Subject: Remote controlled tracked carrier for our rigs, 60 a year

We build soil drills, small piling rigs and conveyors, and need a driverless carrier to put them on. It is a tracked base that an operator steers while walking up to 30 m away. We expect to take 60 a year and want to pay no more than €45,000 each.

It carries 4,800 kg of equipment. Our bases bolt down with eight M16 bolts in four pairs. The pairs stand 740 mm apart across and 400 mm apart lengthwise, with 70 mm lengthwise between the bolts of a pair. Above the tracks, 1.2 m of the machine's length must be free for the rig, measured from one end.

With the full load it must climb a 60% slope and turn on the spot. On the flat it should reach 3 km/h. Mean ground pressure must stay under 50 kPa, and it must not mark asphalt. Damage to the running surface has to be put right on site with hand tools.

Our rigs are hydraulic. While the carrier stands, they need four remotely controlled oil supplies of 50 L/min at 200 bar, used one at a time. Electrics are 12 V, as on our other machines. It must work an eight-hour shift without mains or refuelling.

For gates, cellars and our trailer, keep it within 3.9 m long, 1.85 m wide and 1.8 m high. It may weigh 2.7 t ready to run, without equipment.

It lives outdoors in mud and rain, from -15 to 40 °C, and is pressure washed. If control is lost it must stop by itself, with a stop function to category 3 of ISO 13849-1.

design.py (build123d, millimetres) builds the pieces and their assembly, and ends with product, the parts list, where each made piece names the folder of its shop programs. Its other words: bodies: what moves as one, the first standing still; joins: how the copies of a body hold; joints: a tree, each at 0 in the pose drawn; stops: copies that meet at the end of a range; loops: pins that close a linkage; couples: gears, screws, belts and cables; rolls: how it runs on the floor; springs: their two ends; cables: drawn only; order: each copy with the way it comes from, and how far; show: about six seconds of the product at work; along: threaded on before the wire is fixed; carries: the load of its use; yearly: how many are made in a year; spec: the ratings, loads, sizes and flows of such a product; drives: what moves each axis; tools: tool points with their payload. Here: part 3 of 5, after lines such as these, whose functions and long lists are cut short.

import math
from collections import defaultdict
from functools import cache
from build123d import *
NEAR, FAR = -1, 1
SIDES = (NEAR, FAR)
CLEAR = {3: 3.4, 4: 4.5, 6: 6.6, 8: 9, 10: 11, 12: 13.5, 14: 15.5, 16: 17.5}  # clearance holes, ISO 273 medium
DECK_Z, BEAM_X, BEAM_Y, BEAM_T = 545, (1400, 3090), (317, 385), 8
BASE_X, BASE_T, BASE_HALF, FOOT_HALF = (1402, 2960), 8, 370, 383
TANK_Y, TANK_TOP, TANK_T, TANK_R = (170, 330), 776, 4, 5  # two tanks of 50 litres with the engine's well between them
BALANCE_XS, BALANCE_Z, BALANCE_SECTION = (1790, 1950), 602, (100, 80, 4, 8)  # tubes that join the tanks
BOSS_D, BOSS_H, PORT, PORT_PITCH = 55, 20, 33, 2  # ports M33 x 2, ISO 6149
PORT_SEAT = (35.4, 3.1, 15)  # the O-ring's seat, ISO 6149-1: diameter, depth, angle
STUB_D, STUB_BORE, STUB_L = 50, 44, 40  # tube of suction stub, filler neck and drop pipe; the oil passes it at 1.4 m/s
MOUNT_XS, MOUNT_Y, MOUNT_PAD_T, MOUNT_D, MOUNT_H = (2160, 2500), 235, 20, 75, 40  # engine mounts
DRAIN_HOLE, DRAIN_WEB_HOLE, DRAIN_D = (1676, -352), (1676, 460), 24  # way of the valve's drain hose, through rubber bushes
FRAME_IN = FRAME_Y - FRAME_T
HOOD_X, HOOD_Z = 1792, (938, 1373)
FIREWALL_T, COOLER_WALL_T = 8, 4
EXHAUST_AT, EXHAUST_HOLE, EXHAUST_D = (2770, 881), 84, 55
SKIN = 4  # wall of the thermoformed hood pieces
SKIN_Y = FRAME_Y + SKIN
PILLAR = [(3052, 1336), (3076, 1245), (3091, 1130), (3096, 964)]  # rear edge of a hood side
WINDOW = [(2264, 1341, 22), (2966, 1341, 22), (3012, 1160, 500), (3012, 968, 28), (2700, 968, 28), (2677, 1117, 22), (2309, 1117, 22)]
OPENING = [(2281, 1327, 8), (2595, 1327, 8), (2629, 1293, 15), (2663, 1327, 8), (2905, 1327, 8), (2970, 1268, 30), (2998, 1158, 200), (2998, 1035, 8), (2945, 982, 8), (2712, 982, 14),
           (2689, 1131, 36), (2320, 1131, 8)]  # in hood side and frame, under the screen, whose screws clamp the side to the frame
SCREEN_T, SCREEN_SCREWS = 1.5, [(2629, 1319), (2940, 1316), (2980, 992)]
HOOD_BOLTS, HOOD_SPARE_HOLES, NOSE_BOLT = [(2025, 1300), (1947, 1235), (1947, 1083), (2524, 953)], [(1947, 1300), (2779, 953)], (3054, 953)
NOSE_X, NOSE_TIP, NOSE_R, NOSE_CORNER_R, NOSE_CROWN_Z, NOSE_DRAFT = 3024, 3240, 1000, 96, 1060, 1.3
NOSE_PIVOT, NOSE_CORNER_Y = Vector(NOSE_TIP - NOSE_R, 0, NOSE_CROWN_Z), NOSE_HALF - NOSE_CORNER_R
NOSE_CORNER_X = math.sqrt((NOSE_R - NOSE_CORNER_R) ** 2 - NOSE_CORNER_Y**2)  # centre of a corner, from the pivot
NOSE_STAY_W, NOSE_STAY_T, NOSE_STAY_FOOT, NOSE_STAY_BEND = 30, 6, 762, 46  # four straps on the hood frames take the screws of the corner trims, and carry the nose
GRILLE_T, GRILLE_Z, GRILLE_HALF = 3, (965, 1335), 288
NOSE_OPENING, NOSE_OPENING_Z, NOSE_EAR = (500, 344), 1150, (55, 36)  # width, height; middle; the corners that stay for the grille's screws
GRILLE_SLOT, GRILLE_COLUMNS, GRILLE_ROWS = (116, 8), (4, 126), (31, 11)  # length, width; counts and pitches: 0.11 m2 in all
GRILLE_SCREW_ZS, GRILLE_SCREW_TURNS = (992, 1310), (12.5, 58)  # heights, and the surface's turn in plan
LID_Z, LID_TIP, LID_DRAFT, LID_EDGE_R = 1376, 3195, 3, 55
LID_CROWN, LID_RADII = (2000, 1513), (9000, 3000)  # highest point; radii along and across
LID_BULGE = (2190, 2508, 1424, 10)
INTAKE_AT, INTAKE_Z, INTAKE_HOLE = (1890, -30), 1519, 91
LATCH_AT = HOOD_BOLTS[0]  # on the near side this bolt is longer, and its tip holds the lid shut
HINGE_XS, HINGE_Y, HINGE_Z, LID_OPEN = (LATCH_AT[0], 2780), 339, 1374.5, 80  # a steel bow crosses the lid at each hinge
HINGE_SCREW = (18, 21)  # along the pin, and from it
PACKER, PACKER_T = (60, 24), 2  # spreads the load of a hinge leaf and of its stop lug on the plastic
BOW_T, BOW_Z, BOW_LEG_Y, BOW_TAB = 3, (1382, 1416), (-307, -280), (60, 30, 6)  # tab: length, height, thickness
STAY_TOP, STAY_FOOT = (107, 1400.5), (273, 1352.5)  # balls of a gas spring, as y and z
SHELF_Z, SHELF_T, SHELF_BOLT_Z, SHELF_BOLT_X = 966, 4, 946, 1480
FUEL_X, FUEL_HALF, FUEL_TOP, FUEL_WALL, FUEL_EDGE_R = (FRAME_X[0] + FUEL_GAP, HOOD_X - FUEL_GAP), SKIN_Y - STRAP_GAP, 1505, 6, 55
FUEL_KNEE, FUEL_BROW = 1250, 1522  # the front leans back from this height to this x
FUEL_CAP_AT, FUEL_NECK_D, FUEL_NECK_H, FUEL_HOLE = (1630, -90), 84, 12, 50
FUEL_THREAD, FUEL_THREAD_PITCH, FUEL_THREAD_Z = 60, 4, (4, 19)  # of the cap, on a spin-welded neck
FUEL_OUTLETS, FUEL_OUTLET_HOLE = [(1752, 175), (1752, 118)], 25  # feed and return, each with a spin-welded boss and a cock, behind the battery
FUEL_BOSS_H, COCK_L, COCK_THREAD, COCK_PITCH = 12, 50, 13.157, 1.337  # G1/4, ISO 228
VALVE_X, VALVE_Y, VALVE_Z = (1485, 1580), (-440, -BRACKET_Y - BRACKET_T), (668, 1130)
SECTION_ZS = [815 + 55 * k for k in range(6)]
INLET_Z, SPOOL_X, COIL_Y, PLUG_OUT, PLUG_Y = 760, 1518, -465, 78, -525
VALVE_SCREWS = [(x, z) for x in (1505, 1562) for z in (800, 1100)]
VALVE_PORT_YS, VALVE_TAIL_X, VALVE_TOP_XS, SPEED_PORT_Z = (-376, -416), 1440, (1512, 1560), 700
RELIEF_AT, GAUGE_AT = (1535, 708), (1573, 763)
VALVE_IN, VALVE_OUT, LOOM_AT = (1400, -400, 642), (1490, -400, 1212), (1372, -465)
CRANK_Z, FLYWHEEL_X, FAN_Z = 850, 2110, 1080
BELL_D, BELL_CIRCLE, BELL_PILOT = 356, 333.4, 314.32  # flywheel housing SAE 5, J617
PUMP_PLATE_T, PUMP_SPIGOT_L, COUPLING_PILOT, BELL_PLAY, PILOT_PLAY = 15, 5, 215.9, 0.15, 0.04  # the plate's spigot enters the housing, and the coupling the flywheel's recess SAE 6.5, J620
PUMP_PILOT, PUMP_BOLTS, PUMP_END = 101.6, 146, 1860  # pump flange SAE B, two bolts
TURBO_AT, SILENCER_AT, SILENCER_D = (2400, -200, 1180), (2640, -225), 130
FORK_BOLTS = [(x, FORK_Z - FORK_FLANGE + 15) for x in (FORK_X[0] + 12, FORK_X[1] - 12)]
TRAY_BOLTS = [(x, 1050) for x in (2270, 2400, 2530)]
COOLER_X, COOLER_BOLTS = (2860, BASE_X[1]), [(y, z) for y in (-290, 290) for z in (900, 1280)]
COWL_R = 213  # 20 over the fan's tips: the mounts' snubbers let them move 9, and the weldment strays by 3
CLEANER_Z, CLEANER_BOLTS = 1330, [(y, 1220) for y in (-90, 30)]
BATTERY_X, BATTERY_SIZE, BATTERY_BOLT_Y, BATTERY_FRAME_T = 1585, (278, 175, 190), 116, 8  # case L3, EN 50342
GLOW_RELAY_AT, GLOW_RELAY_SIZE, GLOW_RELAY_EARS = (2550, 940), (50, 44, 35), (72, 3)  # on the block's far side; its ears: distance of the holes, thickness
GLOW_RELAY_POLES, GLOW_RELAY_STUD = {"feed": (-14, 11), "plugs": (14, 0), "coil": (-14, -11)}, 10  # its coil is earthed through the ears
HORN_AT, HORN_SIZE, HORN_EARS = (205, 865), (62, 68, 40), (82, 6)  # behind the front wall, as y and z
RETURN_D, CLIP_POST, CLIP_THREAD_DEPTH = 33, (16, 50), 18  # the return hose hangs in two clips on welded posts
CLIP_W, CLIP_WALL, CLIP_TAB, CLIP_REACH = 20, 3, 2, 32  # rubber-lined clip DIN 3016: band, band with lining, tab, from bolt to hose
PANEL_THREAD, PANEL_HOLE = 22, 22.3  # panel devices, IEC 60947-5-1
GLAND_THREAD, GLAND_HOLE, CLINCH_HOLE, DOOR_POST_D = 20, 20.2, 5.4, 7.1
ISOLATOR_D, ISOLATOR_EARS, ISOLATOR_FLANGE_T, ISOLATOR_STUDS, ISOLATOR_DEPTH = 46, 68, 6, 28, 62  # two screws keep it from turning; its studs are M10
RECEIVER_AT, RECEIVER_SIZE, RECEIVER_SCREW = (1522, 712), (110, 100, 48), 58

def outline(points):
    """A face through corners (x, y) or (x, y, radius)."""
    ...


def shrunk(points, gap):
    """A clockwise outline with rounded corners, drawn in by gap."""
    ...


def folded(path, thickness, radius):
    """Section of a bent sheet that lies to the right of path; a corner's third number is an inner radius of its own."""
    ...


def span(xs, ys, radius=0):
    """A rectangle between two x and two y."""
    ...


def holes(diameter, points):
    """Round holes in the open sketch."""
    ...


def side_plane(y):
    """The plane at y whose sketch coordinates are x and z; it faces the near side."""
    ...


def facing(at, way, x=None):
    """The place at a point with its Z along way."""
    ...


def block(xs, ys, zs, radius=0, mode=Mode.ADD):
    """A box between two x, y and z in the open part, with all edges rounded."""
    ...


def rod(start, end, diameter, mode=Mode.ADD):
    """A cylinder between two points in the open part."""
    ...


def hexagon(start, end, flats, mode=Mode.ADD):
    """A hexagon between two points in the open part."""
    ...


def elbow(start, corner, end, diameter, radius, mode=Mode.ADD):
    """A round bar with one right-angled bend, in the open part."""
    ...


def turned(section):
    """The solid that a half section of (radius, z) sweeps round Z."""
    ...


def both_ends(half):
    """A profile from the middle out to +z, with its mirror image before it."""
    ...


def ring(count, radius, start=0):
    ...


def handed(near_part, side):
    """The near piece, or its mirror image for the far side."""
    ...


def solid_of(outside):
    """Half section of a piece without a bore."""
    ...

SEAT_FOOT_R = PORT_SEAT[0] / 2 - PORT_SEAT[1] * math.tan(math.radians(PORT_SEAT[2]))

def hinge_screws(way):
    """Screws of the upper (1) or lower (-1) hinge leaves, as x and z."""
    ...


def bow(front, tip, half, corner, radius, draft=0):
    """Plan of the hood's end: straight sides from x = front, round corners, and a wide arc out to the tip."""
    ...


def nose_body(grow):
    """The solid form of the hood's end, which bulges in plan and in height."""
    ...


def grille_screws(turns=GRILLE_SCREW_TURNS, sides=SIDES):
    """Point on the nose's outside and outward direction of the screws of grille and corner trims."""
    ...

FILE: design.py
def nose_stay_screw():
    """In a stay, about the nose's pivot: the point of its outside that lies behind the screw, and the screw's direction."""
    way = Vector(1, 0, 0).rotate(Axis.Z, GRILLE_SCREW_TURNS[1])
    return Vector(NOSE_CORNER_X, NOSE_CORNER_Y, 0) + way * (NOSE_CORNER_R - SKIN - 0.1), way


def nose_stay_blank():
    """A strap that leaves the hood frame's inner face, and is rolled to touch the nose at the screw."""
    at, way = nose_stay_screw()
    radius, bend = (FRAME_IN - at.Y) / (1 - way.Y), math.radians(NOSE_STAY_BEND)
    reach = radius * math.tan(bend / 2)
    knee = at.X - radius * way.X + reach
    with BuildPart() as part:
        with BuildSketch():
            add(folded([(NOSE_STAY_FOOT, FRAME_IN), (knee, FRAME_IN), (knee + (reach + 3) * math.cos(bend), FRAME_IN - (reach + 3) * math.sin(bend))], NOSE_STAY_T, radius - NOSE_STAY_T))
        extrude(amount=NOSE_STAY_W / 2, both=True)
    return part.part


def make_nose_stay():
    at, way = nose_stay_screw()
    with BuildPart() as part:
        add(nose_stay_blank())
        rod(at + way, at - way * (NOSE_STAY_T + 1), 6, Mode.SUBTRACT)
    return part.part


def nose_opening():
    """The way of the cooling air, behind the grille, as y and z."""
    (width, height), (ear_w, ear_h) = NOSE_OPENING, NOSE_EAR
    right = both_ends([(width / 2, height / 2 - ear_h), (width / 2 - ear_w, height / 2 - ear_h), (width / 2 - ear_w, height / 2)])
    return outline([(y, NOSE_OPENING_Z + z, 8) for y, z in right + [(-y, z) for y, z in right[::-1]]])


def make_nose():
    with BuildPart() as part:
        add(nose_body(0))
        add(nose_body(-SKIN), mode=Mode.SUBTRACT)
        block((NOSE_X, NOSE_TIP + 10), (-400, 400), HOOD_Z, mode=Mode.INTERSECT)
        with BuildSketch(Plane.YZ.offset(NOSE_X)):
            add(nose_opening())
        extrude(amount=NOSE_TIP, mode=Mode.SUBTRACT)
        rod((NOSE_BOLT[0], -400, NOSE_BOLT[1]), (NOSE_BOLT[0], 400, NOSE_BOLT[1]), CLEAR[8], Mode.SUBTRACT)
        for at, way in grille_screws():
            rod(at - way * 10, at + way * 10, CLEAR[6], Mode.SUBTRACT)
    return part.part


def grille_slots():
    """Each slot as its two ends in y, and its z; beside the screws they are shorter."""
    (columns, step), (rows, rise), slots = GRILLE_COLUMNS, GRILLE_ROWS, []
    for up in (rise * (k - (rows - 1) / 2) for k in range(rows)):
        limit = NOSE_OPENING[0] / 2 - NOSE_EAR[0] * (abs(up) + GRILLE_SLOT[1] / 2 > NOSE_OPENING[1] / 2 - NOSE_EAR[1]) - 3
        for y in (step * (k - (columns - 1) / 2) for k in range(columns)):
            slots.append((max(y - GRILLE_SLOT[0] / 2, -limit), min(y + GRILLE_SLOT[0] / 2, limit), NOSE_OPENING_Z + up))
    return slots


def make_grille():
    with BuildPart() as part:
        add(nose_body(GRILLE_T))
        add(nose_body(0), mode=Mode.SUBTRACT)
        block((NOSE_X, NOSE_TIP + 10), (-GRILLE_HALF, GRILLE_HALF), GRILLE_Z, mode=Mode.INTERSECT)
        with BuildSketch(Plane.YZ.offset(NOSE_X)):
            add([SlotOverall(right - left, GRILLE_SLOT[1], mode=Mode.PRIVATE).moved(Pos((left + right) / 2, z)) for left, right, z in grille_slots()])
        extrude(amount=NOSE_TIP, mode=Mode.SUBTRACT)
        for at, way in grille_screws(GRILLE_SCREW_TURNS[:1]):
            rod(at - way * 10, at + way * 10, CLEAR[6], Mode.SUBTRACT)
    return part.part


def trim_outline():
    """A corner trim from the side: its front edge follows the pillar."""
    top, *middle, bottom = [(x + 1.2, z) for x, z in PILLAR]
    return [(top[0], GRILLE_Z[1], 10), (NOSE_TIP, GRILLE_Z[1]), (NOSE_TIP, GRILLE_Z[0]), (bottom[0], GRILLE_Z[0], 10), *((*p, 500) for p in middle[::-1])]


def corner_trim(side):
    with BuildPart() as part:
        add(nose_body(GRILLE_T))
        add(nose_body(0), mode=Mode.SUBTRACT)
        with BuildSketch(side_plane(-GRILLE_HALF - 1)):
            add(outline(trim_outline()))
        extrude(amount=60, mode=Mode.INTERSECT)
        for at, way in grille_screws(GRILLE_SCREW_TURNS[1:], [NEAR]):
            rod(at - way * 10, at + way * 10, CLEAR[6], Mode.SUBTRACT)
    return handed(part.part, side)


def make_near_corner_trim():
    return corner_trim(NEAR)


def make_far_corner_trim():
    return corner_trim(FAR)


def crown(lift):
    """All that lies under the lid's top, which is arched both ways."""
    along, across = LID_RADII[0] + lift, LID_RADII[1] + lift
    top, half = LID_CROWN[1] + lift, 420
    eave = top - across + math.sqrt(across**2 - half**2)
    corners = [(LID_CROWN[0], y, z) for y, z in ((half, eave), (half, top - 600), (-half, top - 600), (-half, eave))]
    section = Face(Wire([Edge.make_three_point_arc(corners[3], (LID_CROWN[0], 0, top), corners[0]), *(Edge.make_line(a, b) for a, b in zip(corners, corners[1:]))]))
    pivot = Axis((LID_CROWN[0], 0, top - along), (0, 1, 0))
    return Solid.revolve(section.rotate(pivot, -4), 14, pivot)


def mound(plan, z, height, draft, edge, top=None):
    """A drafted body on plan(inset) from z up, with its upper edges rounded; top caps it."""
    with BuildPart() as part:
        for rise in (0, height):
            with BuildSketch(Plane.XY.offset(z + rise)):
                add(plan(rise * math.tan(math.radians(draft))))
        loft(ruled=True)
        if top:
            add(top, mode=Mode.INTERSECT)
        fillet(part.faces().sort_by(Axis.Z)[-1].edges(), edge)
    return part.part


@cache
def lid_body(inset):
    """The lid as a solid that runs on below and ahead of its trim, drawn in by inset."""
    below, (x0, x1, bulge_top, bulge) = 30, LID_BULGE
    foot = LID_Z - below
    lean = lambda draft: inset / math.cos(math.radians(draft))
    wide = below * math.tan(math.radians(LID_DRAFT)) - lean(LID_DRAFT)
    shell = lambda d: bow(HOOD_X - 120 - wide + d, LID_TIP + wide - d, SKIN_Y + wide - d, NOSE_CORNER_R + 4 + wide - d, NOSE_R + wide - d)
    pad = lambda xs, half, corner, draft: lambda d: span((xs[0] + d + lean(draft), xs[1] - d - lean(draft)), (d + lean(draft) - half, half - d - lean(draft)), corner - d - lean(draft))
    with BuildPart() as part:
        add(mound(shell, foot, 200, LID_DRAFT, LID_EDGE_R - inset, crown(-inset)))
        add(mound(pad((2205, 3075), 322, 70, 8), 1390, 150, 8, 30 - inset, crown(6 - inset)))  # shoulder panel
        add(mound(pad((2500, 3135), 235, 110, 30), 1410, 125, 30, 30 - inset, crown(17 - inset)))  # raised spine
        add(mound(pad((2240, 2490), 165, 50, 30), 1485, 35 - inset, 30, 12 - inset))  # pad over the oil filler
        add(mound(pad((x0 - 4, x1 + 4), SKIN_Y + bulge + 3, 20, 4), foot, bulge_top - foot - inset, 4, 12 - inset))  # grips
        with Locations((*INTAKE_AT, INTAKE_Z - inset)):  # flat seat of the rain cap
            Cone(107 - inset * 0.41, 77 - inset * 0.41, 30, align=(Align.CENTER, Align.CENTER, Align.MAX))
    return part.part


def lid_hinge_holes():
    """Point on the lid's far skirt and outward direction of each hinge screw."""
    lean = math.radians(LID_DRAFT)
    return [(Vector(x, SKIN_Y - (z - LID_Z) * math.tan(lean), z), Vector(0, math.cos(lean), math.sin(lean))) for x, z in hinge_screws(1)]


def make_lid():
    with BuildPart() as part:
        add(lid_body(0))
        add(lid_body(SKIN), mode=Mode.SUBTRACT)
        block((HOOD_X, LID_TIP + 50), (-400, 400), (LID_Z, 1600), mode=Mode.INTERSECT)
        rod((*INTAKE_AT, 1480), (*INTAKE_AT, 1540), INTAKE_HOLE, Mode.SUBTRACT)
        for at, way in lid_hinge_holes():
            rod(at - way * 8, at + way * 2, CLEAR[6], Mode.SUBTRACT)
    return part.part


def skirt_y(z, depth):
    """Half the lid's width at a height, so deep under its outside."""
    lean = math.radians(LID_DRAFT)
    return SKIN_Y - (z - LID_Z) * math.tan(lean) - depth / math.cos(lean)


def make_lid_bow():
    """Takes the moment of hinge and gas spring; the notch in its leg takes the tip of the latch bolt."""
    (low, high), (outer, inner), latch, depth = BOW_Z, BOW_LEG_Y, LATCH_AT[1], SKIN + BOW_TAB[2]
    notch = [(outer, latch + 7), (outer + 4, latch + 4.5), (outer + 12, latch + 4.5), (outer + 12, latch - 4.5), (outer + 4, latch - 4.5), (outer, latch - 7)]
    with BuildPart() as part:
        with BuildSketch(Plane.YZ):
            add(outline([(skirt_y(low, depth), low), (skirt_y(high, depth), high), (STAY_TOP[0], high + 10, 200), (-skirt_y(high, depth), high), (-skirt_y(low, depth), low), (outer, low, 3),
                         *notch, (outer, latch - 18, 4), (inner, latch - 18, 10), (inner, low, 20)]))
            holes(6.5, [STAY_TOP])
        extrude(amount=BOW_T / 2, both=True)
    return part.part


def make_bow_tab():
    length, height, thickness = BOW_TAB
    with BuildPart() as part:
        with BuildSketch():
            RectangleRounded(length, height, 4)
            holes(6, [(s * HINGE_SCREW[0], 0) for s in SIDES])
        extrude(amount=thickness)
    return part.part


def make_hinge_packer():
    with BuildPart() as part:
        with BuildSketch():
            RectangleRounded(*PACKER, 3)
            holes(CLEAR[6], [(s * HINGE_SCREW[0], 0) for s in SIDES])
        extrude(amount=PACKER_T)
    return part.part


def make_stay_lug():
    y, z = STAY_FOOT
    with BuildPart() as part:
        with BuildSketch(Plane.YZ):
            add(outline([(y - 12, z - 12, 10), (FRAME_IN, z - 22), (FRAME_IN, z + 14), (y - 12, z + 12, 10)]))
            holes(6.5, [STAY_FOOT])
        extrude(amount=BOW_T / 2, both=True)
    return part.part


def screen_slots():
    """Slots in columns, cut short at the screen's border, as x, lower z and upper z."""
    field, slots = outline(shrunk(OPENING, 5)), []
    for x in range(2292, 3000, 14):
        for low in range(990, 1320, 112):
            zs = [z for z in range(low, low + 105, 8) if field.is_inside((x, z))]
            if len(zs) > 3:
                slots.append((x, zs[0], zs[-1]))
    return slots


def make_side_screen():
    with BuildPart() as part:
        with BuildSketch(Plane.XZ):
            add(outline(WINDOW))
            add([span((x - 1.5, x + 1.5), (low, high)) for x, low, high in screen_slots()], mode=Mode.SUBTRACT)
            holes(CLEAR[8], SCREEN_SCREWS)
        extrude(amount=SCREEN_T / 2, both=True)
    return part.part


@cache
def fuel_body(inset):
    """The fuel tank as a solid, drawn in by inset."""
    side = [(FUEL_X[0], SHELF_Z - 100), (FUEL_X[0], FUEL_KNEE, 700), (FUEL_BROW, FUEL_TOP, 75), (FUEL_X[1] + 100, FUEL_TOP), (FUEL_X[1] + 100, SHELF_Z - 100)]
    with BuildPart() as part:
        with BuildSketch(Plane.XZ):
            add(outline(shrunk(side, inset)))
        extrude(amount=FUEL_HALF - inset, both=True)
        cheeks = part.faces().filter_by(Axis.Y).edges()
        fillet([e for e in cheeks if e.center().X < FUEL_X[1] + 50 and e.center().Z > SHELF_Z - 50], FUEL_EDGE_R - inset)
        block((1300, FUEL_X[1] - inset), (-400, 400), (SHELF_Z + inset, 1600), mode=Mode.INTERSECT)
        fillet(part.faces().sort_by(Axis.X)[-1].edges() + part.faces().sort_by(Axis.Z)[0].edges(), 12 - inset)
        for s in SIDES:  # finger recesses in the shoulders
            before = part.part
            block((1676 - inset, 1724 + inset), (s * (270 - inset), s * 400), (1455 - inset, 1600), 10 + inset, Mode.SUBTRACT)
            fillet([e for e in part.edges(Select.LAST) if before.shell().distance_to(e @ 0.5) < 0.01 and 1676 - inset - 0.1 < e.center().X < 1724 + inset + 0.1], 9 - inset)
        neck, top = FUEL_NECK_D / 2 - inset * 0.41, FUEL_NECK_H - inset
        with Locations((*FUEL_CAP_AT, FUEL_TOP)):
            add(turned([(0, -20), (neck + top + 20, -20), (neck, top, 12 - inset), (0, top)]))
    return part.part


def make_fuel_tank():
    with BuildPart() as part:
        add(fuel_body(0))
        add(fuel_body(FUEL_WALL), mode=Mode.SUBTRACT)
        rod((*FUEL_CAP_AT, FUEL_TOP), (*FUEL_CAP_AT, FUEL_TOP + 30), FUEL_HOLE, Mode.SUBTRACT)
        for at in FUEL_OUTLETS:
            rod((*at, SHELF_Z - 5), (*at, SHELF_Z + 10), FUEL_OUTLET_HOLE, Mode.SUBTRACT)
    return part.part


# ================================================================ engine, a bought unit in seven parts
BLOCK_XS, BLOCK_HALF, DECK_TOP, HEAD_TOP = (2210, 2690), 125, 1090, 1190
FOOT_Z, FOOT_T = TANK_TOP + MOUNT_PAD_T + MOUNT_H, 14
FLYWHEEL_FACE, COUPLING_CIRCLE = FLYWHEEL_X + 50, 200
BELT_X, ALTERNATOR_AT, STARTER_AT = (2730, 2744), (195, 1090), (180, 905)
TURBO_FLANGE_X, TURBO_BOLT_R = TURBO_AT[0] + 70, 45
CHARGE_INLET, OIL_SENSOR, HEAT_SENSOR = (TURBO_AT[0] - 95, *TURBO_AT[1:]), (2420, 150, 830), (2690, 60, 1205)
COOLANT_OUT, COOLANT_IN = (2730, -60, 1324), (2735, -105, 848)
FUEL_IN, FUEL_BACK = (2285, 160, 1030), (2285, 160, 1056)
ACTUATOR_X, ACTUATOR_PLUG = (2480, 2535), (2510, 198, 1015)
START_TERMINAL = (2325, STARTER_AT[0] + 52, STARTER_AT[1] + 47)  # terminal 50, over the solenoid's battery stud
OIL_FILLER_X = 2480  # on the rocker cover, clear of the charge pipe
GLOW_XS, GLOW_Y, GLOW_Z = [2285 + 100 * k for k in range(4)], 85, HEAD_TOP + 20
GLOW_RELAY_BOLTS = [(GLOW_RELAY_AT[0] + s * GLOW_RELAY_EARS[0] / 2, GLOW_RELAY_AT[1]) for s in SIDES]


def about_x(section, x, y, z):
    """A turned shape whose axis runs along X from a point, in the open part."""
    add(turned(section).moved(Plane((x, y, z), z_dir=(1, 0, 0)).location))


def bell_bolts():
    return [(y, CRANK_Z + z) for y, z in ring(8, BELL_CIRCLE / 2, 22.5)]


def turbo_bolts():
    return [(TURBO_AT[1] + y, TURBO_AT[2] + z) for y, z in ring(2, TURBO_BOLT_R, 90)]

@cache
def make_engine_block():
    """Crankcase, sump, head, rocker cover, timing case, flywheel housing, feet and injection pump."""
    (front, rear), half = BLOCK_XS, BLOCK_HALF
    with BuildPart() as part:
        block(BLOCK_XS, (-half, half), (760, DECK_TOP), 14)
        block((front + 20, rear - 20), (-110, 110), (640, 800), 25)
        block((front + 5, rear - 30), (-100, 100), (DECK_TOP - 20, HEAD_TOP), 10)
        block((front + 20, rear - 40), (-70, 70), (HEAD_TOP - 30, 1270), 25)
        rod((OIL_FILLER_X, 0, 1260), (OIL_FILLER_X, 0, 1292), 50)
        block((rear - 20, rear + 30), (-half - 5, half + 5), (770, 1130), 20)
        about_x([(BELL_PILOT / 2 + 1, 0), (BELL_D / 2, 0), (BELL_D / 2, 70), (120, 110), (0, 110), (0, 88), (150, 88), (BELL_PILOT / 2, 70), (BELL_PILOT / 2, 1)], FLYWHEEL_X, 0, CRANK_Z)
        for x in MOUNT_XS:
            for s in SIDES:
                inner = 165 if x < front else half - 5
                block((x - 40, x + 40), (s * inner, s * (MOUNT_Y + 36)), (FOOT_Z, FOOT_Z + FOOT_T))
                block((x - 40, x + 40), (s * inner, s * (inner + 22)), (FOOT_Z, FOOT_Z + 60))
                rod((x, s * MOUNT_Y, FOOT_Z), (x, s * MOUNT_Y, FOOT_Z + FOOT_T), CLEAR[12], Mode.SUBTRACT)
        block((front + 30, rear - 90), (90, 150), (1120, 1180), 20)  # inlet manifold
        block((2300, 2480), (half - 10, 190), (985, 1070), 10)  # injection pump
        for tail in (FUEL_IN, FUEL_BACK):
            rod(tail, (2305, *tail[1:]), 12)
        rod((2330, 10 - half, 950), (2330, -225, 950), 80)  # oil filter
        rod(OIL_SENSOR, (OIL_SENSOR[0], half - 5, OIL_SENSOR[2]), 22)
        rod(HEAT_SENSOR, (*HEAT_SENSOR[:2], 1120), 18)
        for x in GLOW_XS:  # glow plugs, and the bar that joins them
            rod((x, GLOW_Y, HEAD_TOP - 5), (x, GLOW_Y, GLOW_Z), 8)
        block((GLOW_XS[0] - 6, GLOW_XS[-1] + 6), (GLOW_Y - 6, GLOW_Y + 6), (GLOW_Z - 5, GLOW_Z - 3))
        elbow((rear - 5, COOLANT_OUT[1], 1120), (rear - 5, *COOLANT_OUT[1:]), COOLANT_OUT, 34, 25)
        rod((rear, *COOLANT_IN[1:]), COOLANT_IN, 34)
        for y, z in bell_bolts():
            rod((FLYWHEEL_X, y, z), (FLYWHEEL_X + 22, y, z), 10, Mode.SUBTRACT)
        for x, z in TRAY_BOLTS + FORK_BOLTS:
            rod((x, -half, z), (x, 16 - half, z), 8, Mode.SUBTRACT)
        for x, z in GLOW_RELAY_BOLTS:
            rod((x, half, z), (x, half - 12, z), 6, Mode.SUBTRACT)
    return part.part


def make_flywheel():
    with BuildPart() as part:
        about_x(solid_of([(COUPLING_PILOT / 2, 0), (COUPLING_PILOT / 2, -5), (145, -5), (145, 32), (45, 32), (45, 38)]), FLYWHEEL_FACE, 0, CRANK_Z)
        for y, z in ring(6, COUPLING_CIRCLE / 2):
            rod((FLYWHEEL_FACE, y, CRANK_Z + z), (FLYWHEEL_FACE + 20, y, CRANK_Z + z), 8, Mode.SUBTRACT)
    return part.part


def make_turbocharger():
    """Exhaust manifold, turbine, compressor and the charge pipe over the rocker cover."""
    x, y, z = TURBO_AT
    with BuildPart() as part:
        block((BLOCK_XS[0] + 30, 2560), (-150, -80), (1110, 1160), 18)
        about_x(solid_of([(25, -95), (25, -70), (64, -70, 16), (64, -24, 16), (26, -24), (26, 8), (60, 8, 14), (60, 50, 14), (36, 50), (36, 58), (56, 58), (56, 70)]), x, y, z)
        block((x + 10, x + 48), (y + 20, -130), (1118, 1160))
        elbow((x - 47, y, z + 40), (x - 47, y, 1325), (x - 47, 0, 1325), 44, 45)
        elbow((x - 47, 0, 1325), (x - 47, 125, 1325), (x - 47, 125, 1170), 44, 45)
        rod((TURBO_FLANGE_X, y, z), (x + 20, y, z), 47, Mode.SUBTRACT)
        for by, bz in turbo_bolts():
            rod((TURBO_FLANGE_X, by, bz), (TURBO_FLANGE_X - 12, by, bz), 8, Mode.SUBTRACT)
        add(make_engine_block(), mode=Mode.SUBTRACT)
    return part.part


def make_alternator():
    with BuildPart() as part:
        about_x(solid_of([(8, -14), (8, 0), (52, 0, 6), (62, 20, 6), (62, 140, 12), (14, 146), (14, BELT_X[0] - 2570)]), 2570, *ALTERNATOR_AT)
        block((2620, 2680), (BLOCK_HALF - 5, 170), (1030, 1060))
        add(make_engine_block(), mode=Mode.SUBTRACT)
    return part.part


def make_starter():
    y, z = STARTER_AT
    with BuildPart() as part:
        about_x(solid_of([(44, 0), (44, 170), (36, 180)]), 2225, y, z)
        about_x(solid_of([(24, 0), (24, 90), (5, 90), (5, 105)]), 2225, y + 52, z + 30)  # solenoid
        rod(START_TERMINAL, (2310, *START_TERMINAL[1:]), 5)
        block((2225, 2270), (BLOCK_HALF - 5, y), (z - 30, z + 30))
        add(make_engine_block(), mode=Mode.SUBTRACT)
    return part.part


def make_speed_actuator():
    """Proportional solenoid on the end of the injection pump, which sets the governor from idle to full speed."""
    x, y, z = ACTUATOR_PLUG
    with BuildPart() as part:
        block((ACTUATOR_X[0], ACTUATOR_X[0] + 8), (130, 180), (z - 20, z + 30), 2)
        rod((ACTUATOR_X[0] + 4, 156, z), (ACTUATOR_X[1], 156, z), 50)
        block((x - 10, x + 10), (170, y), (z - 8, z + 8), 2)
    return part.part


def make_fan_drive():
    """Three pulleys with their belt, and the fan on the water pump."""
    pulleys = [((0, CRANK_Z), 68), ((0, FAN_Z), 55), (ALTERNATOR_AT, 32)]
    with BuildPart() as part:
        with BuildSketch(Plane.YZ.offset(BELT_X[0])):
            for (a, small), (b, large) in zip(pulleys, pulleys[1:] + pulleys[:1]):
                run = Vector(b) - Vector(a)
                out = run.normalized().rotate(Axis.Z, math.degrees(math.acos((small - large) / run.length)))
                add(outline([tuple(Vector(at) + out * r)[:2] for at, r in ((a, small - 1), (b, large - 1), (b, large - 9), (a, small - 9))]))
                with Locations(a):
                    Circle(small)
        extrude(amount=BELT_X[1] - BELT_X[0])
        for z in (CRANK_Z, FAN_Z):
            rod((BLOCK_XS[1] + 30, 0, z), (BELT_X[0], 0, z), 50)
        about_x(solid_of([(25, 0), (25, 46), (62, 46), (62, 80)]), BELT_X[1], 0, FAN_Z)
        for k in range(7):
            add(Solid.make_box(4, 135, 62).moved(Rot(360 * k / 7, 0, 0) * Pos(0, 56, 0) * Rot(0, 26, 0) * Pos(-2, 0, -31)).moved(Pos(BELT_X[1] + 63, 0, FAN_Z)))
    return part.part


def make_engine_mount():
    """Rubber between a steel cup and a cap that reaches over it, and snubs it after 3 in any direction: a stud below, a tapped hole above."""
    with BuildPart() as part:
        rim = MOUNT_D / 2
        add(turned(solid_of([(6, -16), (6, 0), (rim, 0), (rim, 3), (rim - 6, 5), (rim - 6, 16), (rim - 3, 16), (rim - 3, 8), (rim, 8), (rim, MOUNT_H, 4)])))
        rod((0, 0, MOUNT_H), (0, 0, MOUNT_H - 19), 12, Mode.SUBTRACT)
    return part.part


# ================================================================ pump and the engine's services, bought
PUMP_X, PUMP_SHAFT_D = FLYWHEEL_X - PUMP_PLATE_T, 22.2  # spline 13T 16/32
SUCTION_AT, SENSE_AT, CASE_DRAIN_AT = (BALANCE_XS[1], 0, CRANK_Z - 100), (PUMP_END + 25, 0, CRANK_Z + 85), (2010, 75, CRANK_Z + 35)
COOLER_PORTS = {"oil in": (238, 1290), "oil out": (238, 905), "water in": COOLANT_OUT[1:], "water out": COOLANT_IN[1:]}
COOLER_PORT_X, CLEANER_OUT = COOLER_X[0] - 40, (INTAKE_AT[0] + 110, -170, CLEANER_Z)


def make_coupling():
    """Polyamide flange on the flywheel, with a splined steel hub."""
    rim = (COUPLING_PILOT - PILOT_PLAY) / 2
    with BuildPart() as part:
        add(turned([(PUMP_SHAFT_D / 2, 0), (rim - 0.5, 0), (rim, 0.5), (rim, 12), (48, 12), (44, 30), (28, 30), (28, 46), (PUMP_SHAFT_D / 2, 46)]))
        for x, y in ring(6, COUPLING_CIRCLE / 2):
            rod((x, y, 0), (x, y, 12), CLEAR[8], Mode.SUBTRACT)
    return part.part


def make_pump():
    with BuildPart() as part:
        with BuildSketch(Plane.YZ.offset(PUMP_X)):
            with Locations((0, CRANK_Z)):
                SlotCenterToCenter(PUMP_BOLTS, 34)
                Circle(62)
                holes(14, ring(2, PUMP_BOLTS / 2))
        extrude(amount=-14)
        rod((PUMP_X, 0, CRANK_Z), (PUMP_X + 9.5, 0, CRANK_Z), PUMP_PILOT)
        rod((PUMP_X, 0, CRANK_Z), (PUMP_X + 50, 0, CRANK_Z), PUMP_SHAFT_D)
        block((PUMP_END + 30, PUMP_X - 5), (-55, 55), (CRANK_Z - 68, CRANK_Z + 68), 20)
        block((PUMP_END + 40, 1990), (-24, 24), (CRANK_Z + 60, CRANK_Z + 104), 4)  # load-sensing regulator
        rod(SENSE_AT, (PUMP_END + 45, *SENSE_AT[1:]), 12)
        hexagon((PUMP_END + 18, 0, CRANK_Z), (PUMP_END + 32, 0, CRANK_Z), 36)
        rod((PUMP_END, 0, CRANK_Z), (PUMP_END + 20, 0, CRANK_Z), 24)
        rod(SUCTION_AT, (*SUCTION_AT[:2], CRANK_Z), STUB_D)
        rod(CASE_DRAIN_AT, (CASE_DRAIN_AT[0], 0, CASE_DRAIN_AT[2]), 14)
    return part.part


def make_silencer():
    (_, y, z), (can_x, can_y), (out_x, out_z), can = TURBO_AT, SILENCER_AT, EXHAUST_AT, SILENCER_D / 2
    with BuildPart() as part:
        for inset, mode in ((0, Mode.ADD), (1.5, Mode.SUBTRACT)):
            with Locations((can_x, can_y, 0)):
                add(turned([(0, 842 + inset), (can - inset, 842 + inset, 10), (can - inset, 1250 - inset, 12), (0, 1250 - inset)]), mode=mode)
            if not inset:
                rod((TURBO_FLANGE_X, y, z), (TURBO_FLANGE_X + 8, y, z), 112)
            rod((TURBO_FLANGE_X, y, z), (can_x - 20, y, z), 50 - 2 * inset, mode)
            elbow((can_x, can_y, out_z), (out_x, can_y, out_z), (out_x, -312, out_z), EXHAUST_D - 4.1 - 2 * inset, 40, mode)
        for by, bz in turbo_bolts():
            rod((TURBO_FLANGE_X, by, bz), (TURBO_FLANGE_X + 8, by, bz), CLEAR[8], Mode.SUBTRACT)
    return part.part


def make_cooler():
    """Radiator and oil cooler side by side, with their fan cowl."""
    (front, rear), half, bottom, top = COOLER_X, 262, 830, 1345
    with BuildPart() as part:
        block(COOLER_X, (-half, half), (bottom, top), 8)
        block((rear - 4, rear), (-half - 43, half + 43), (bottom + 40, top - 35))
        for z in range(bottom + 50, top - 50, 24):  # air passes between the tubes
            block(COOLER_X, (25 - half, half - 25), (z, z + 14), mode=Mode.SUBTRACT)
        about_x([(COWL_R, -75), (COWL_R + 3, -75), (COWL_R + 3, -30), (COWL_R + 21, 0), (COWL_R + 18, 0), (COWL_R, -29)], front, 0, FAN_Z)
        rod((front + 48, -150, top), (front + 48, -150, top + 22), 48)  # pressure cap
        for y, z in COOLER_PORTS.values():
            rod((COOLER_PORT_X, y, z), (front + 5, y, z), 28)
        for y, z in COOLER_BOLTS:
            rod((rear, y, z), (rear - 4, y, z), CLEAR[8], Mode.SUBTRACT)
    return part.part


def make_air_cleaner():
    """Dry filter in its can, on a bracket; the inlet meets the rain cap when the lid is shut."""
    (x, y), wall = INTAKE_AT, HOOD_X + FIREWALL_T
    with BuildPart() as part:
        add(turned([(0, -190), (85, -190, 15), (85, 60), (89, 60), (89, 75), (85, 75), (85, 130, 25), (0, 130)]).moved(Plane((x, 0, CLEANER_Z), z_dir=(0, 1, 0)).location))
        block((wall, wall + 4), (y - 75, y + 75), (1200, CLEANER_Z + 20))
        block((wall, x), (y - 30, y + 30), (CLEANER_Z - 25, CLEANER_Z + 20))
        rod((x, y, CLEANER_Z), (x, y, INTAKE_Z - 26), 96)
        rod((x, *CLEANER_OUT[1:]), CLEANER_OUT, 38)
        rod((x, y, CLEANER_Z), (x, y, INTAKE_Z), 82, Mode.SUBTRACT)
        for by, bz in CLEANER_BOLTS:
            rod((wall, by, bz), (wall + 4, by, bz), CLEAR[6], Mode.SUBTRACT)
    return part.part


def make_rain_cap():
    """A dome on ribs over a stub with a band clamp; z = 0 lies on the lid."""
    rim, low, high, top, thread = 123, 43, 59, 102, (INTAKE_HOLE - 1) / 2
    with BuildPart() as part:
        add(turned([(thread - 4, -25), (thread, -25), (thread, 0), (52, 0), (52, 18), (55, 18), (55, 38), (52, 38), (52, 62), (thread - 4, 62)]))
        with BuildSketch(Plane.XZ):
            with BuildLine():
                RadiusArc((0, top), (rim, high), 197)
                Polyline((rim, high), (rim, low), (rim - 3, low), (rim - 3, high - 2))
                RadiusArc((rim - 3, high - 2), (0, top - 3), -194)
                Line((0, top - 3), (0, top))
            make_face()
        revolve(axis=Axis.Z)
        for x, y in ring(4, 47):
            rod((x, y, 55), (x, y, top - 7), 8)
    return part.part


def make_rain_cap_nut():
    with BuildPart() as part:
        with BuildSketch():
            Circle(55)
            holes(INTAKE_HOLE - 1, [(0, 0)])
            holes(8, ring(8, 56))
        extrude(amount=12)
    return part.part


def make_fuel_neck():
    """Spin-welded on the tank, whose outside is z = 0."""
    pilot, (low, top) = FUEL_HOLE / 2 - 0.05, FUEL_THREAD_Z
    return turned([(pilot - 3, -FUEL_WALL), (pilot, -FUEL_WALL), (pilot, 0), (36, 0), (36, low - 1), (FUEL_THREAD / 2, low - 1), (FUEL_THREAD / 2, top), (pilot - 3, top)])


def make_fuel_cap():
    """Screw cap with grip ribs; its gasket lies on the neck's rim, and its vent shuts when fuel reaches it."""
    low, top = FUEL_THREAD_Z
    with BuildPart() as part:
        add(turned([(0, top), (FUEL_THREAD / 2, top), (FUEL_THREAD / 2, low), (50, low), (50, top + 1, 5), (30, top + 6), (0, top + 6)]))
        for x, y in ring(10, 48):
            rod((x, y, low + 1), (x, y, top - 2), 10)
    return part.part


def make_fuel_outlet():
    """A tapped boss, spin-welded on the tank, whose outside is z = 0."""
    pilot = FUEL_OUTLET_HOLE / 2 - 0.05
    return turned([(4, -FUEL_WALL), (pilot, -FUEL_WALL), (pilot, 0), (20, 0), (20, 4), (14, FUEL_BOSS_H), (COCK_THREAD / 2, FUEL_BOSS_H), (COCK_THREAD / 2, 0), (4, 0)])


def make_fuel_cock():
    """Ball cock with a hose tail, drawn open; its wing points to +X."""
    with BuildPart() as part:
        rod((0, 0, -9), (0, 0, 0), COCK_THREAD)
        hexagon((0, 0, 0), (0, 0, 30), 19)
        rod((0, 0, 30), (0, 0, COCK_L), 8)
        rod((0, 0, 17), (16, 0, 17), 9)
        block((15, 23), (-2.5, 2.5), (5, 29), 1)
        rod((0, 0, -9), (0, 0, COCK_L), 6, Mode.SUBTRACT)
    return part.part


def make_hose_bush():
    """Its flange lies on z = 0; shank and barb are drawn free."""
    shank, depth = DRAIN_D / 2 + 0.2, BASE_T + BEAM_T
    return turned([(9.5, 2), (shank + 3, 2), (shank + 3, 0), (shank, 0), (shank, -depth - 0.5), (shank + 0.6, -depth - 1), (shank - 1, -depth - 3), (9.5, -depth - 3)])


CLIP_EYE = Vector(0, -CLIP_REACH, RETURN_D / 2 + CLIP_WALL)


def make_hose_clip():
    """Its tab lies on z = 0, and the hose runs along X."""
    half = Vector(CLIP_W / 2, 0, 0)
    with BuildPart() as part:
        with BuildSketch():
            add(span((-half.X, half.X), (-CLIP_REACH - 4, 0)))
            Circle(half.X)
            holes(8.4, [(0, 0)])
        extrude(amount=CLIP_TAB)
        rod(CLIP_EYE - half, CLIP_EYE + half, RETURN_D + 2 * CLIP_WALL)
        rod(CLIP_EYE - half, CLIP_EYE + half, RETURN_D, Mode.SUBTRACT)
    return part.part


def eared_case(size, ears):
    """A case on z = 0 with two ears for M6 along X, in the open part."""
    (length, width, height), (apart, thickness) = size, ears
    block((-length / 2, length / 2), (-width / 2, width / 2), (0, height), 2)
    add(Solid.extrude(span((-apart / 2 - 10, apart / 2 + 10), (-12, 12), 8), (0, 0, thickness)))
    for s in SIDES:
        rod((s * apart / 2, 0, 0), (s * apart / 2, 0, thickness), CLEAR[6], Mode.SUBTRACT)


def make_glow_relay():
    top = GLOW_RELAY_SIZE[2]
    with BuildPart() as part:
        eared_case(GLOW_RELAY_SIZE, GLOW_RELAY_EARS)
        for x, y in GLOW_RELAY_POLES.values():
            rod((x, y, top), (x, y, top + GLOW_RELAY_STUD), 6)
    return part.part


def make_horn():
    top = HORN_SIZE[2]
    with BuildPart() as part:
        eared_case(HORN_SIZE, HORN_EARS)
        add(turned([(10, top), (14, top - 12), (22, top - 12), (26, top)]), mode=Mode.SUBTRACT)
    return part.part


POST_D, POST_WELL, FUSE_SIZE = 18, 22, 22
POST_AT = (BATTERY_SIZE[0] / 2 - 26, BATTERY_SIZE[1] / 2 - 28)


def post_clamp(fused):
    """A clamp on a battery post, whose foot is z = 0; that of the plus post carries a cube fuse."""
    with BuildPart() as part:
        add(turned([(POST_D / 2, 2), (15, 2), (15, POST_WELL), (0, POST_WELL), (0, POST_WELL - 2), (POST_D / 2, POST_WELL - 2)]))
        block((-8, 8), (12, 26), (4, 18), 2)  # lugs of the pinch bolt
        if fused:
            block((-FUSE_SIZE / 2, FUSE_SIZE / 2), (-FUSE_SIZE / 2, FUSE_SIZE / 2), (POST_WELL - 1, POST_WELL + FUSE_SIZE), 1)
    return part.part


def make_battery():
    length, width, height = BATTERY_SIZE
    with BuildPart() as part:
        block((-length / 2, length / 2), (-width / 2, width / 2), (0, height), 4)
        for s in SIDES:  # the posts stand in wells
            block((s * (length / 2 - 52), s * length / 2), (width / 2 - 55, width / 2), (height - POST_WELL, height), mode=Mode.SUBTRACT)
            rod((s * POST_AT[0], POST_AT[1], height - POST_WELL), (s * POST_AT[0], POST_AT[1], height - 3), POST_D)
    return part.part


PORT_DEPTH = 16


def tank_fitting(head, bore):
    """A fitting for a port M33 x 2, ISO 6149, with a turned head above its hexagon."""
    with BuildPart() as part:
        rod((0, 0, -PORT_DEPTH), (0, 0, 0), PORT)
        add(turned(solid_of([(SEAT_FOOT_R, -PORT_SEAT[1]), (PORT_SEAT[0] / 2, 0)])))  # its O-ring, as squeezed
        hexagon((0, 0, 0), (0, 0, 14), 41)
        add(turned(solid_of(head)))
        rod((0, 0, -PORT_DEPTH), (0, 0, bore), 24, Mode.SUBTRACT)
    return part.part


def make_drain_plug():
    return tank_fitting([(17, 14), (16, 15)], -10)


def make_drain_manifold():
    return tank_fitting([(19, 14), (19, 70)], 62)


def make_filler_breather():
    return tank_fitting([(19, 14), (19, 24), (35, 24), (35, 62), (28, 70)], 60)


def make_return_filter():
    return tank_fitting([(19, 14), (19, 30), (48, 40), (48, 170), (40, 180), (16, 180), (16, 192)], 160)


def make_sight_glass():
    return tank_fitting([(17, 14), (15, 18)], 10)


# ================================================================ valve stack, a bought unit
PILOT_X, PILOT_Y, PILOT_H, COIL_D, COIL_L = (1476, 1560), -490, 52, 44, 66


def make_valve_body():
    """Inlet section, six spool sections and the end plate."""
    (left, right), (bottom, top), pitch = VALVE_X, VALVE_Z, SECTION_ZS[1] - SECTION_ZS[0]
    joints = [bottom, *(z - pitch / 2 for z in SECTION_ZS), SECTION_ZS[-1] + pitch / 2, top]
    with BuildPart() as part:
        for low, high in zip(joints, joints[1:]):
            slab = Solid.make_box(right - left, VALVE_Y[1] - VALVE_Y[0], high - low, Plane((left, VALVE_Y[0], low)))
            add(slab.chamfer(1.5, None, slab.edges()))
        for x, z in VALVE_SCREWS:
            rod((x, VALVE_Y[1], z), (x, VALVE_Y[1] - 22, z), 10, Mode.SUBTRACT)
    return part.part


COILS = [(-1, INLET_Z)] + [(way, z) for z in SECTION_ZS for way in (-1, 1)]  # the speed-change valve has one coil, each spool two
COIL_ROOT, GLAND_L, PLUG_AXIS_Y = dict(zip((-1, 1), PILOT_X)), 42, PLUG_Y + 15


def make_pilot_housings():
    with BuildPart() as part:
        for z in (INLET_Z, *SECTION_ZS):
            block(PILOT_X, (VALVE_Y[0], PILOT_Y), (z - PILOT_H / 2, z + PILOT_H / 2), 2)
            with Locations(facing((SPOOL_X, PILOT_Y, z), (0, -1, 0), (1, 0, 0))):
                with GridLocations(PILOT_X[1] - PILOT_X[0] - 22, PILOT_H - 18, 2, 2):
                    Cylinder(5, 5, mode=Mode.SUBTRACT)
                    Cylinder(4.2, 6)
    return part.part


def make_valve_coils():
    """Each coil has a plug on its outer side, whose gland points toward the loom."""
    body = [(COIL_D / 2 - 2, 0), (COIL_D / 2, 2), (COIL_D / 2, COIL_L - 12), (COIL_D / 2 - 2, COIL_L - 10), (16, COIL_L - 10), (16, COIL_L)]
    coils = []
    for way in (-1, 1):
        plug = SPOOL_X + way * PLUG_OUT
        with BuildPart() as coil:
            about_x(solid_of([(r, way * x) for r, x in body]), COIL_ROOT[way], COIL_Y, 0)
            block((plug - 17, plug + 17), (COIL_Y - 10, COIL_Y - 30), (-17, 17), 2)
            block((plug - 15, plug + 15), (COIL_Y - 26, PLUG_Y), (-15, 15), 3)
            rod((plug, PLUG_AXIS_Y, 0), (plug - GLAND_L, PLUG_AXIS_Y, 0), 18)
        coils += [coil.part.solid().moved(Pos(0, 0, z)) for side, z in COILS if side == way]
    return Part(Compound(coils).wrapped)


def make_valve_caps():
    """The brass parts: the cap of the relief valve, and the hand overrides in the coils."""
    (x, z), front = RELIEF_AT, VALVE_Y[0]
    with BuildPart() as part:
        hexagon((x, front, z), (x, front - 14, z), 36)
        add(turned(solid_of([(14, 14), (14, 34), (10, 38)])).moved(facing((x, front, z), (0, -1, 0))))
        for way, level in COILS:
            about_x(solid_of([(8, 0), (8, way * 8), (5, way * 10), (5, way * 14)]), COIL_ROOT[way] + way * COIL_L, COIL_Y, level)
    return part.part


def make_valve_fittings():
    """The plated parts: two elbows, port fittings and plugs, and the screws of the coils' plugs."""
    (left, _), (bottom, top), (in_x, y, in_z), (out_x, _, out_z) = VALVE_X, VALVE_Z, VALVE_IN, VALVE_OUT
    with BuildPart() as part:
        for z in (SPEED_PORT_Z, *SECTION_ZS):  # the two lowest sections drive the tracks; the others are plugged
            flats, tail = (19, 10) if z == SPEED_PORT_Z else (27, 18)
            for port in VALVE_PORT_YS:
                hexagon((left, port, z), (left - 12, port, z), flats)
                if z < SECTION_ZS[2]:
                    rod((left, port, z), (VALVE_TAIL_X, port, z), tail)
        for x in VALVE_TOP_XS:
            hexagon((x, y, top), (x, y, top + 14), 32)
        hexagon((x, y, top + 20), (x, y, top + 38), 30)
        elbow((x, y, top), (x, y, out_z), (out_x + 25, y, out_z), 18, 30)
        rod(VALVE_OUT, (out_x + 30, y, out_z), 27)
        block((in_x + 95, in_x + 125), (y - 15, y + 15), (in_z - 14, bottom), 3)
        rod(VALVE_IN, (in_x + 100, y, in_z), 18)
        hexagon((in_x + 62, y, in_z), (in_x + 82, y, in_z), 27)
        rod(VALVE_IN, (in_x + 38, y, in_z), 27)
        for way, z in COILS:
            rod((SPOOL_X + way * PLUG_OUT, PLUG_Y, z), (SPOOL_X + way * PLUG_OUT, PLUG_Y - 2, z), 7)
    return part.part


def make_gauge_cap():
    with BuildPart() as part:
        rod((GAUGE_AT[0], VALVE_Y[0], GAUGE_AT[1]), (GAUGE_AT[0], VALVE_Y[0] - 11, GAUGE_AT[1]), 24)
    return part.part


# ================================================================ lid fittings
HINGE_L, HINGE_LEAF, HINGE_T, BARREL_R, LUG_R = 60, 32, 5, HINGE_Y - SKIN_Y - PACKER_T, 15


def sector(inner, outer, start, end):
    """Part of a ring; angles count from +Y toward +X of the sketch."""
    at = lambda r, a: (r * math.sin(math.radians(a)), r * math.cos(math.radians(a)))
    return outline([at(inner, start), at(outer, start), at(outer + 0.5, (start + end) / 2), at(outer, end), at(inner, end)])


def hinge_leaf(way):
    """The lower leaf (-1) with the outer knuckles and the pin, or the upper leaf (1), which leans with the lid. Wide open, its lug meets the packer under the lower leaf."""
    lean, middle, half = LID_DRAFT * (way > 0), 12, HINGE_L / 2
    face = Pos(0, SKIN_Y - HINGE_Y, LID_Z - HINGE_Z) * Rot(lean, 0, 0) * Pos(0, PACKER_T, HINGE_Z - LID_Z)
    with BuildPart() as part:
        with BuildSketch(Plane.XZ):
            add(span((-half, half), sorted((way * (BARREL_R + 0.5), way * HINGE_LEAF)), 3))
            add([span(xs, sorted((way * 3, way * 12))) for xs in ([(0.2 - middle, middle - 0.2)] if way > 0 else [(-half, -middle), (middle, half)])])
            if way < 0:
                add(span((-middle, middle), (-LUG_R - 2, 0)), mode=Mode.SUBTRACT)
            holes(CLEAR[6], [(s * HINGE_SCREW[0], way * HINGE_SCREW[1]) for s in SIDES])
        add(extrude(amount=-HINGE_T, mode=Mode.PRIVATE).moved(face))
        if way > 0:
            meets = 180 + math.degrees(math.asin(BARREL_R / LUG_R)) - LID_OPEN
            with BuildSketch(Plane.YZ):
                add(sector(BARREL_R - 2, LUG_R, meets - 50, meets))
            extrude(amount=middle - 0.2, both=True)
        barrel = half if way < 0 else middle - 0.2
        rod((-barrel, 0, 0), (barrel, 0, 0), 2 * BARREL_R)
        rod((-middle, 0, 0), (middle, 0, 0), 2 * BARREL_R + 0.1 if way < 0 else 8.04, Mode.SUBTRACT)
        if way < 0:
            rod((-half, 0, 0), (half, 0, 0), 8)
    return part.part


LID_SEAL = (6, 4)  # drawn free; the lid squeezes it to 3


def make_lid_seal():
    with BuildPart() as part:
        block((HOOD_X, PILLAR[0][0]), (-LID_SEAL[0] / 2, LID_SEAL[0] / 2), (HOOD_Z[1], HOOD_Z[1] + LID_SEAL[1]))
    return part.part


# Gas spring 6/15, drawn extended along X, with its studs' seats on z = 0. Shut, the pair lifts with 19 N m against the lid's 24; open, it holds with 24.
GAS_L, GAS_STROKE, GAS_ROD, GAS_TUBE, GAS_BODY = 265, 100, 6, 15, 130
GAS_BALL, GAS_RISE, GAS_SOCKET, GAS_END = 8, 9, 13, 16


def ball_socket(x, way):
    """A socket on the ball at x with its shank along way, in the open part."""
    rod((x, 0, GAS_RISE - 2.4), (x, 0, GAS_RISE + 5.6), GAS_SOCKET)
    rod((x + way * 5, 0, GAS_RISE), (x + way * GAS_END, 0, GAS_RISE), GAS_BALL)
    with Locations((x, 0, GAS_RISE)):
        Sphere(GAS_BALL / 2 + 0.1, mode=Mode.SUBTRACT)


def make_gas_spring_stud():
    with BuildPart() as part:
        hexagon((0, 0, 0), (0, 0, 3.15), 8)
        rod((0, 0, -10), (0, 0, 0), 6)
        rod((0, 0, 0), (0, 0, GAS_RISE), 4.3)
        with Locations((0, 0, GAS_RISE)):
            Sphere(GAS_BALL / 2)
    return part.part


def make_gas_spring_tube():
    with BuildPart() as part:
        about_x([(0, 0), (GAS_TUBE / 2, 0, 3), (GAS_TUBE / 2, GAS_BODY, 1.5), (GAS_ROD / 2 + 0.1, GAS_BODY), (GAS_ROD / 2 + 0.1, 6), (0, 6)], GAS_END, 0, GAS_RISE)
        ball_socket(0, 1)
    return part.part


def make_gas_spring_rod():
    with BuildPart() as part:
        rod((GAS_END + 8 + GAS_STROKE, 0, GAS_RISE), (GAS_L - GAS_END, 0, GAS_RISE), GAS_ROD)
        ball_socket(GAS_L, -1)
    return part.part


# ================================================================ electrics, bought; the panel's face is z = 0
def panel_device(head, depth, bore=0):
    """A device for a 22 mm hole, IEC 60947-5-1."""
    with BuildPart() as part:
        add(turned(solid_of([(PANEL_THREAD / 2 - 1.5, -depth), (PANEL_THREAD / 2 - 1.5, -9), (PANEL_THREAD / 2, -8), (PANEL_THREAD / 2, 0), *head])))
        if bore:
            rod((0, 0, -depth), (0, 0, head[-1][1]), bore, Mode.SUBTRACT)
    return part.part


def make_stop_button():
    return panel_device([(15, 0), (15, 11), (9, 11), (9, 20), (20, 20), (20, 30), (16, 37), (8, 39)], 45)


def make_key_switch():
    with BuildPart() as part:
        add(panel_device([(15, 0), (15, 7), (13, 9)], 45))
        block((-1.2, 1.2), (-11, 11), (9, 38))
    return part.part


def make_signal_lamp():
    return panel_device([(14.5, 0), (14.5, 5), (12, 10), (6, 12)], 42)


def make_isolator():
    """Flange with two ears, key, and behind the wall the body with two studs and their nuts."""
    with BuildPart() as part:
        with BuildSketch():
            Circle(ISOLATOR_D / 2 + 5)
            SlotCenterToCenter(ISOLATOR_EARS, 18)
            holes(CLEAR[6], ring(2, ISOLATOR_EARS / 2))
        extrude(amount=ISOLATOR_FLANGE_T)
        add(turned(solid_of([(ISOLATOR_D / 2, 20 - ISOLATOR_DEPTH, 2), (ISOLATOR_D / 2, ISOLATOR_FLANGE_T), (13, ISOLATOR_FLANGE_T), (13, 22), (8, 22), (8, 34)])))
        block((-5, 5), (-24, 24), (30, 46), 3)
        for x, y in ring(2, ISOLATOR_STUDS / 2, 90):
            rod((x, y, 20 - ISOLATOR_DEPTH), (x, y, -ISOLATOR_DEPTH), 10)
            hexagon((x, y, 4 - ISOLATOR_DEPTH), (x, y, 12 - ISOLATOR_DEPTH), 16)
    return part.part


def make_aerial():
    return panel_device([(14, 0), (14, 8), (7, 30), (4, 160)], 16)


def make_cable_gland():
    """With its sealing ring, and its dome nut drawn tight."""
    with BuildPart() as part:
        add(turned([(6.5, -8), (GLAND_THREAD / 2, -8), (GLAND_THREAD / 2, 0), (12.5, 0), (12.5, 1), (12, 1), (12, 27, 4), (6.5, 27)]))
        for low, high in ((1, 6.5), (7.5, 17)):
            hexagon((0, 0, low), (0, 0, high), 25)
        rod((0, 0, 0), (0, 0, 27), 13, Mode.SUBTRACT)
    return part.part


def make_receiver():
    """Potted case with two ears and two keyed sockets on its left side."""
    length, width, height = RECEIVER_SIZE
    with BuildPart() as part:
        block((-length / 2, length / 2), (-width / 2, width / 2), (0, height), 4)
        with BuildSketch():
            SlotCenterToCenter(2 * RECEIVER_SCREW, 14, rotation=90)
            holes(CLEAR[4], [(0, s * RECEIVER_SCREW) for s in SIDES])
        extrude(amount=4)
        for s in SIDES:
            block((-length / 2 - 12, -length / 2), (s * 22 - 14, s * 22 + 14), (22, 42))
    return part.part


# ================================================================ fasteners: the bearing face is z = 0, and shanks point to -Z
HEX = {6: (10, 4, 5.2), 8: (13, 5.3, 6.8), 10: (16, 6.4, 8.4), 12: (18, 7.5, 10.8), 16: (24, 10, 14.8), 20: (30, 12.5, 18)}  # flats, head, nut: ISO 4017, ISO 4032
WASHERS = {6: (6.4, 12, 1.6), 8: (8.4, 16, 1.6), 12: (13, 24, 2.5)}  # bore, outside, thickness: ISO 7089
FLANGED = {8: (13, 8.1, 18, 1.2), 10: (15, 9.2, 22.3, 1.5), 12: (16, 11.5, 26.6, 1.8)}  # flats, head, flange, its edge: DIN 6921
LOCK_NUT_H = {6: 7, 8: 9.2}  # ISO 7040
FLANGE_NUT = {12: (18, 12, 26, 1.8)}  # flats, height, flange, its edge: DIN 6923
SOCKET = {8: (13, 6), 12: (18, 10), 14: (21, 12)}  # head, key: ISO 4762
ROUND_HEAD = {3: (5.6, 2.4, 2), 4: (8, 3.1, 2.5), 6: (10.5, 3.3, 4), 8: (14, 4.4, 5)}  # head, height, recess: ISO 7045, ISO 7380


def hex_bolt(d, length):
    flats, head, _ = HEX[d]
    with BuildPart() as part:
        hexagon((0, 0, 0), (0, 0, head), flats)
        rod((0, 0, 0), (0, 0, -length), d)
    return part.part


def flange_bolt(d, length):
    flats, head, flange, edge = FLANGED[d]
    with BuildPart() as part:
        add(turned(solid_of([(d / 2, -length), (d / 2, 0), (flange / 2, 0), (flange / 2, edge), (flats / 2 - 0.5, 2.2 * edge)])))
        hexagon((0, 0, edge), (0, 0, head), flats)
    return part.part


def socket_screw(d, length):
    head, key = SOCKET[d]
    with BuildPart() as part:
        add(turned(solid_of([(d / 2, -length), (d / 2, 0), (head / 2, 0), (head / 2, d - 1), (head / 2 - 1, d)])))
        hexagon((0, 0, d), (0, 0, d * 0.45), key, Mode.SUBTRACT)
    return part.part


def round_head_screw(d, length):
    head, height, recess = ROUND_HEAD[d]
    with BuildPart() as part:
        add(turned(solid_of([(d / 2, -length), (d / 2, 0), (head / 2, 0), (head / 2, height * 0.3), (head * 0.4, height * 0.7), (recess * 0.62, height)])))
        hexagon((0, 0, height), (0, 0, height * 0.4), recess, Mode.SUBTRACT)
    return part.part


def stud(d, length):
    with BuildPart() as part:
        rod((0, 0, 0), (0, 0, -length), d)
    return part.part


def nut(d, flats=None, height=None):
    flats, height = flats or HEX[d][0], height or HEX[d][2]
    with BuildPart() as part:
        hexagon((0, 0, 0), (0, 0, height), flats)
        rod((0, 0, 0), (0, 0, height), d, Mode.SUBTRACT)
    return part.part


def lock_nut(d):
    flats, _, height = HEX[d]
    with BuildPart() as part:
        add(nut(d))
        add(turned([(d / 2, height), (flats * 0.47, height), (flats * 0.4, LOCK_NUT_H[d]), (d / 2, LOCK_NUT_H[d])]))
    return part.part


def flange_nut(d):
    flats, height, flange, edge = FLANGE_NUT[d]
    with BuildPart() as part:
        add(nut(d, flats, height))
        add(turned([(d / 2, 0), (flange / 2, 0), (flange / 2, edge), (flats / 2 - 0.5, 2.2 * edge), (d / 2, 2.2 * edge)]))
    return part.part


def clinch_nut():
    return turned([(2, -0.9), (CLINCH_HOLE / 2, -0.9), (CLINCH_HOLE / 2, 0), (3.95, 0), (3.95, 2), (2, 2)])


def sleeve(bore, outside, height):
    return turned([(bore / 2, 0), (outside / 2, 0), (outside / 2, height), (bore / 2, height)])


def rivet(d, grip):
    head = [(d / 2, 0), (3.5, 0), (2.6, 1.6), (0.8, 2.4)]
    return turned(solid_of([(r, -grip - z) for r, z in head[::-1]] + head))

# ================================================================ where every copy stands, what holds it, and in which order it goes in
X, Y, Z = Vector(1, 0, 0), Vector(0, 1, 0), Vector(0, 0, 1)
PLACES, BODIES = defaultdict(list), defaultdict(list, frame=[])
JOINS, JOINTS, STOPS, LOOPS, COUPLES, SPRINGS, DRIVES = [], [], [], [], [], [], []


def xyz(vector):
    return [round(v, 4) for v in Vector(vector)]


def place(piece, *spots):
    """Notes where copies of a piece stand, and gives their names."""
    first = len(PLACES[piece])
    PLACES[piece] += spots or [Location()]
    return [f"{piece}-{k + 1}" for k in range(first, len(PLACES[piece]))]


def join(how, copies, *others):
    JOINS.extend([a, b, how] for a in copies for group in others for b in group)


def put(copies, way, travel):
    return {"put": copies, "from": xyz(way), "travel": travel}


def led(copies, *moves):
    """A step whose way in has several straight moves, listed from the place outward."""
    return {"put": copies, "path": [xyz(move) for move in moves]}


def aside(name, first, *steps):
    return {"group": name, "steps": [{"put": first}, *steps]}


def screwed(piece, way, points, travel=None):
    """Places fasteners with their heads toward way, and gives the step that puts them in."""
    length = int(piece.rpartition("x")[2]) if piece.startswith("M") and "x" in piece else 12
    return put(place(piece, *[facing(p, way) for p in points]), way, travel or length + 2)


def washered(piece, way, points):
    """The two steps of fasteners that have washers under them."""
    size = int(piece.split()[0][1:])
    return [screwed(f"M{size} washer", way, points), screwed(piece, way, [Vector(p) + way * WASHERS[size][2] for p in points])]


def hinge(name, on, at, axis=Y, **more):
    JOINTS.append({"name": name, "type": "hinge", "on": on, "moves": name, "at": xyz(at), "axis": xyz(axis), **more})
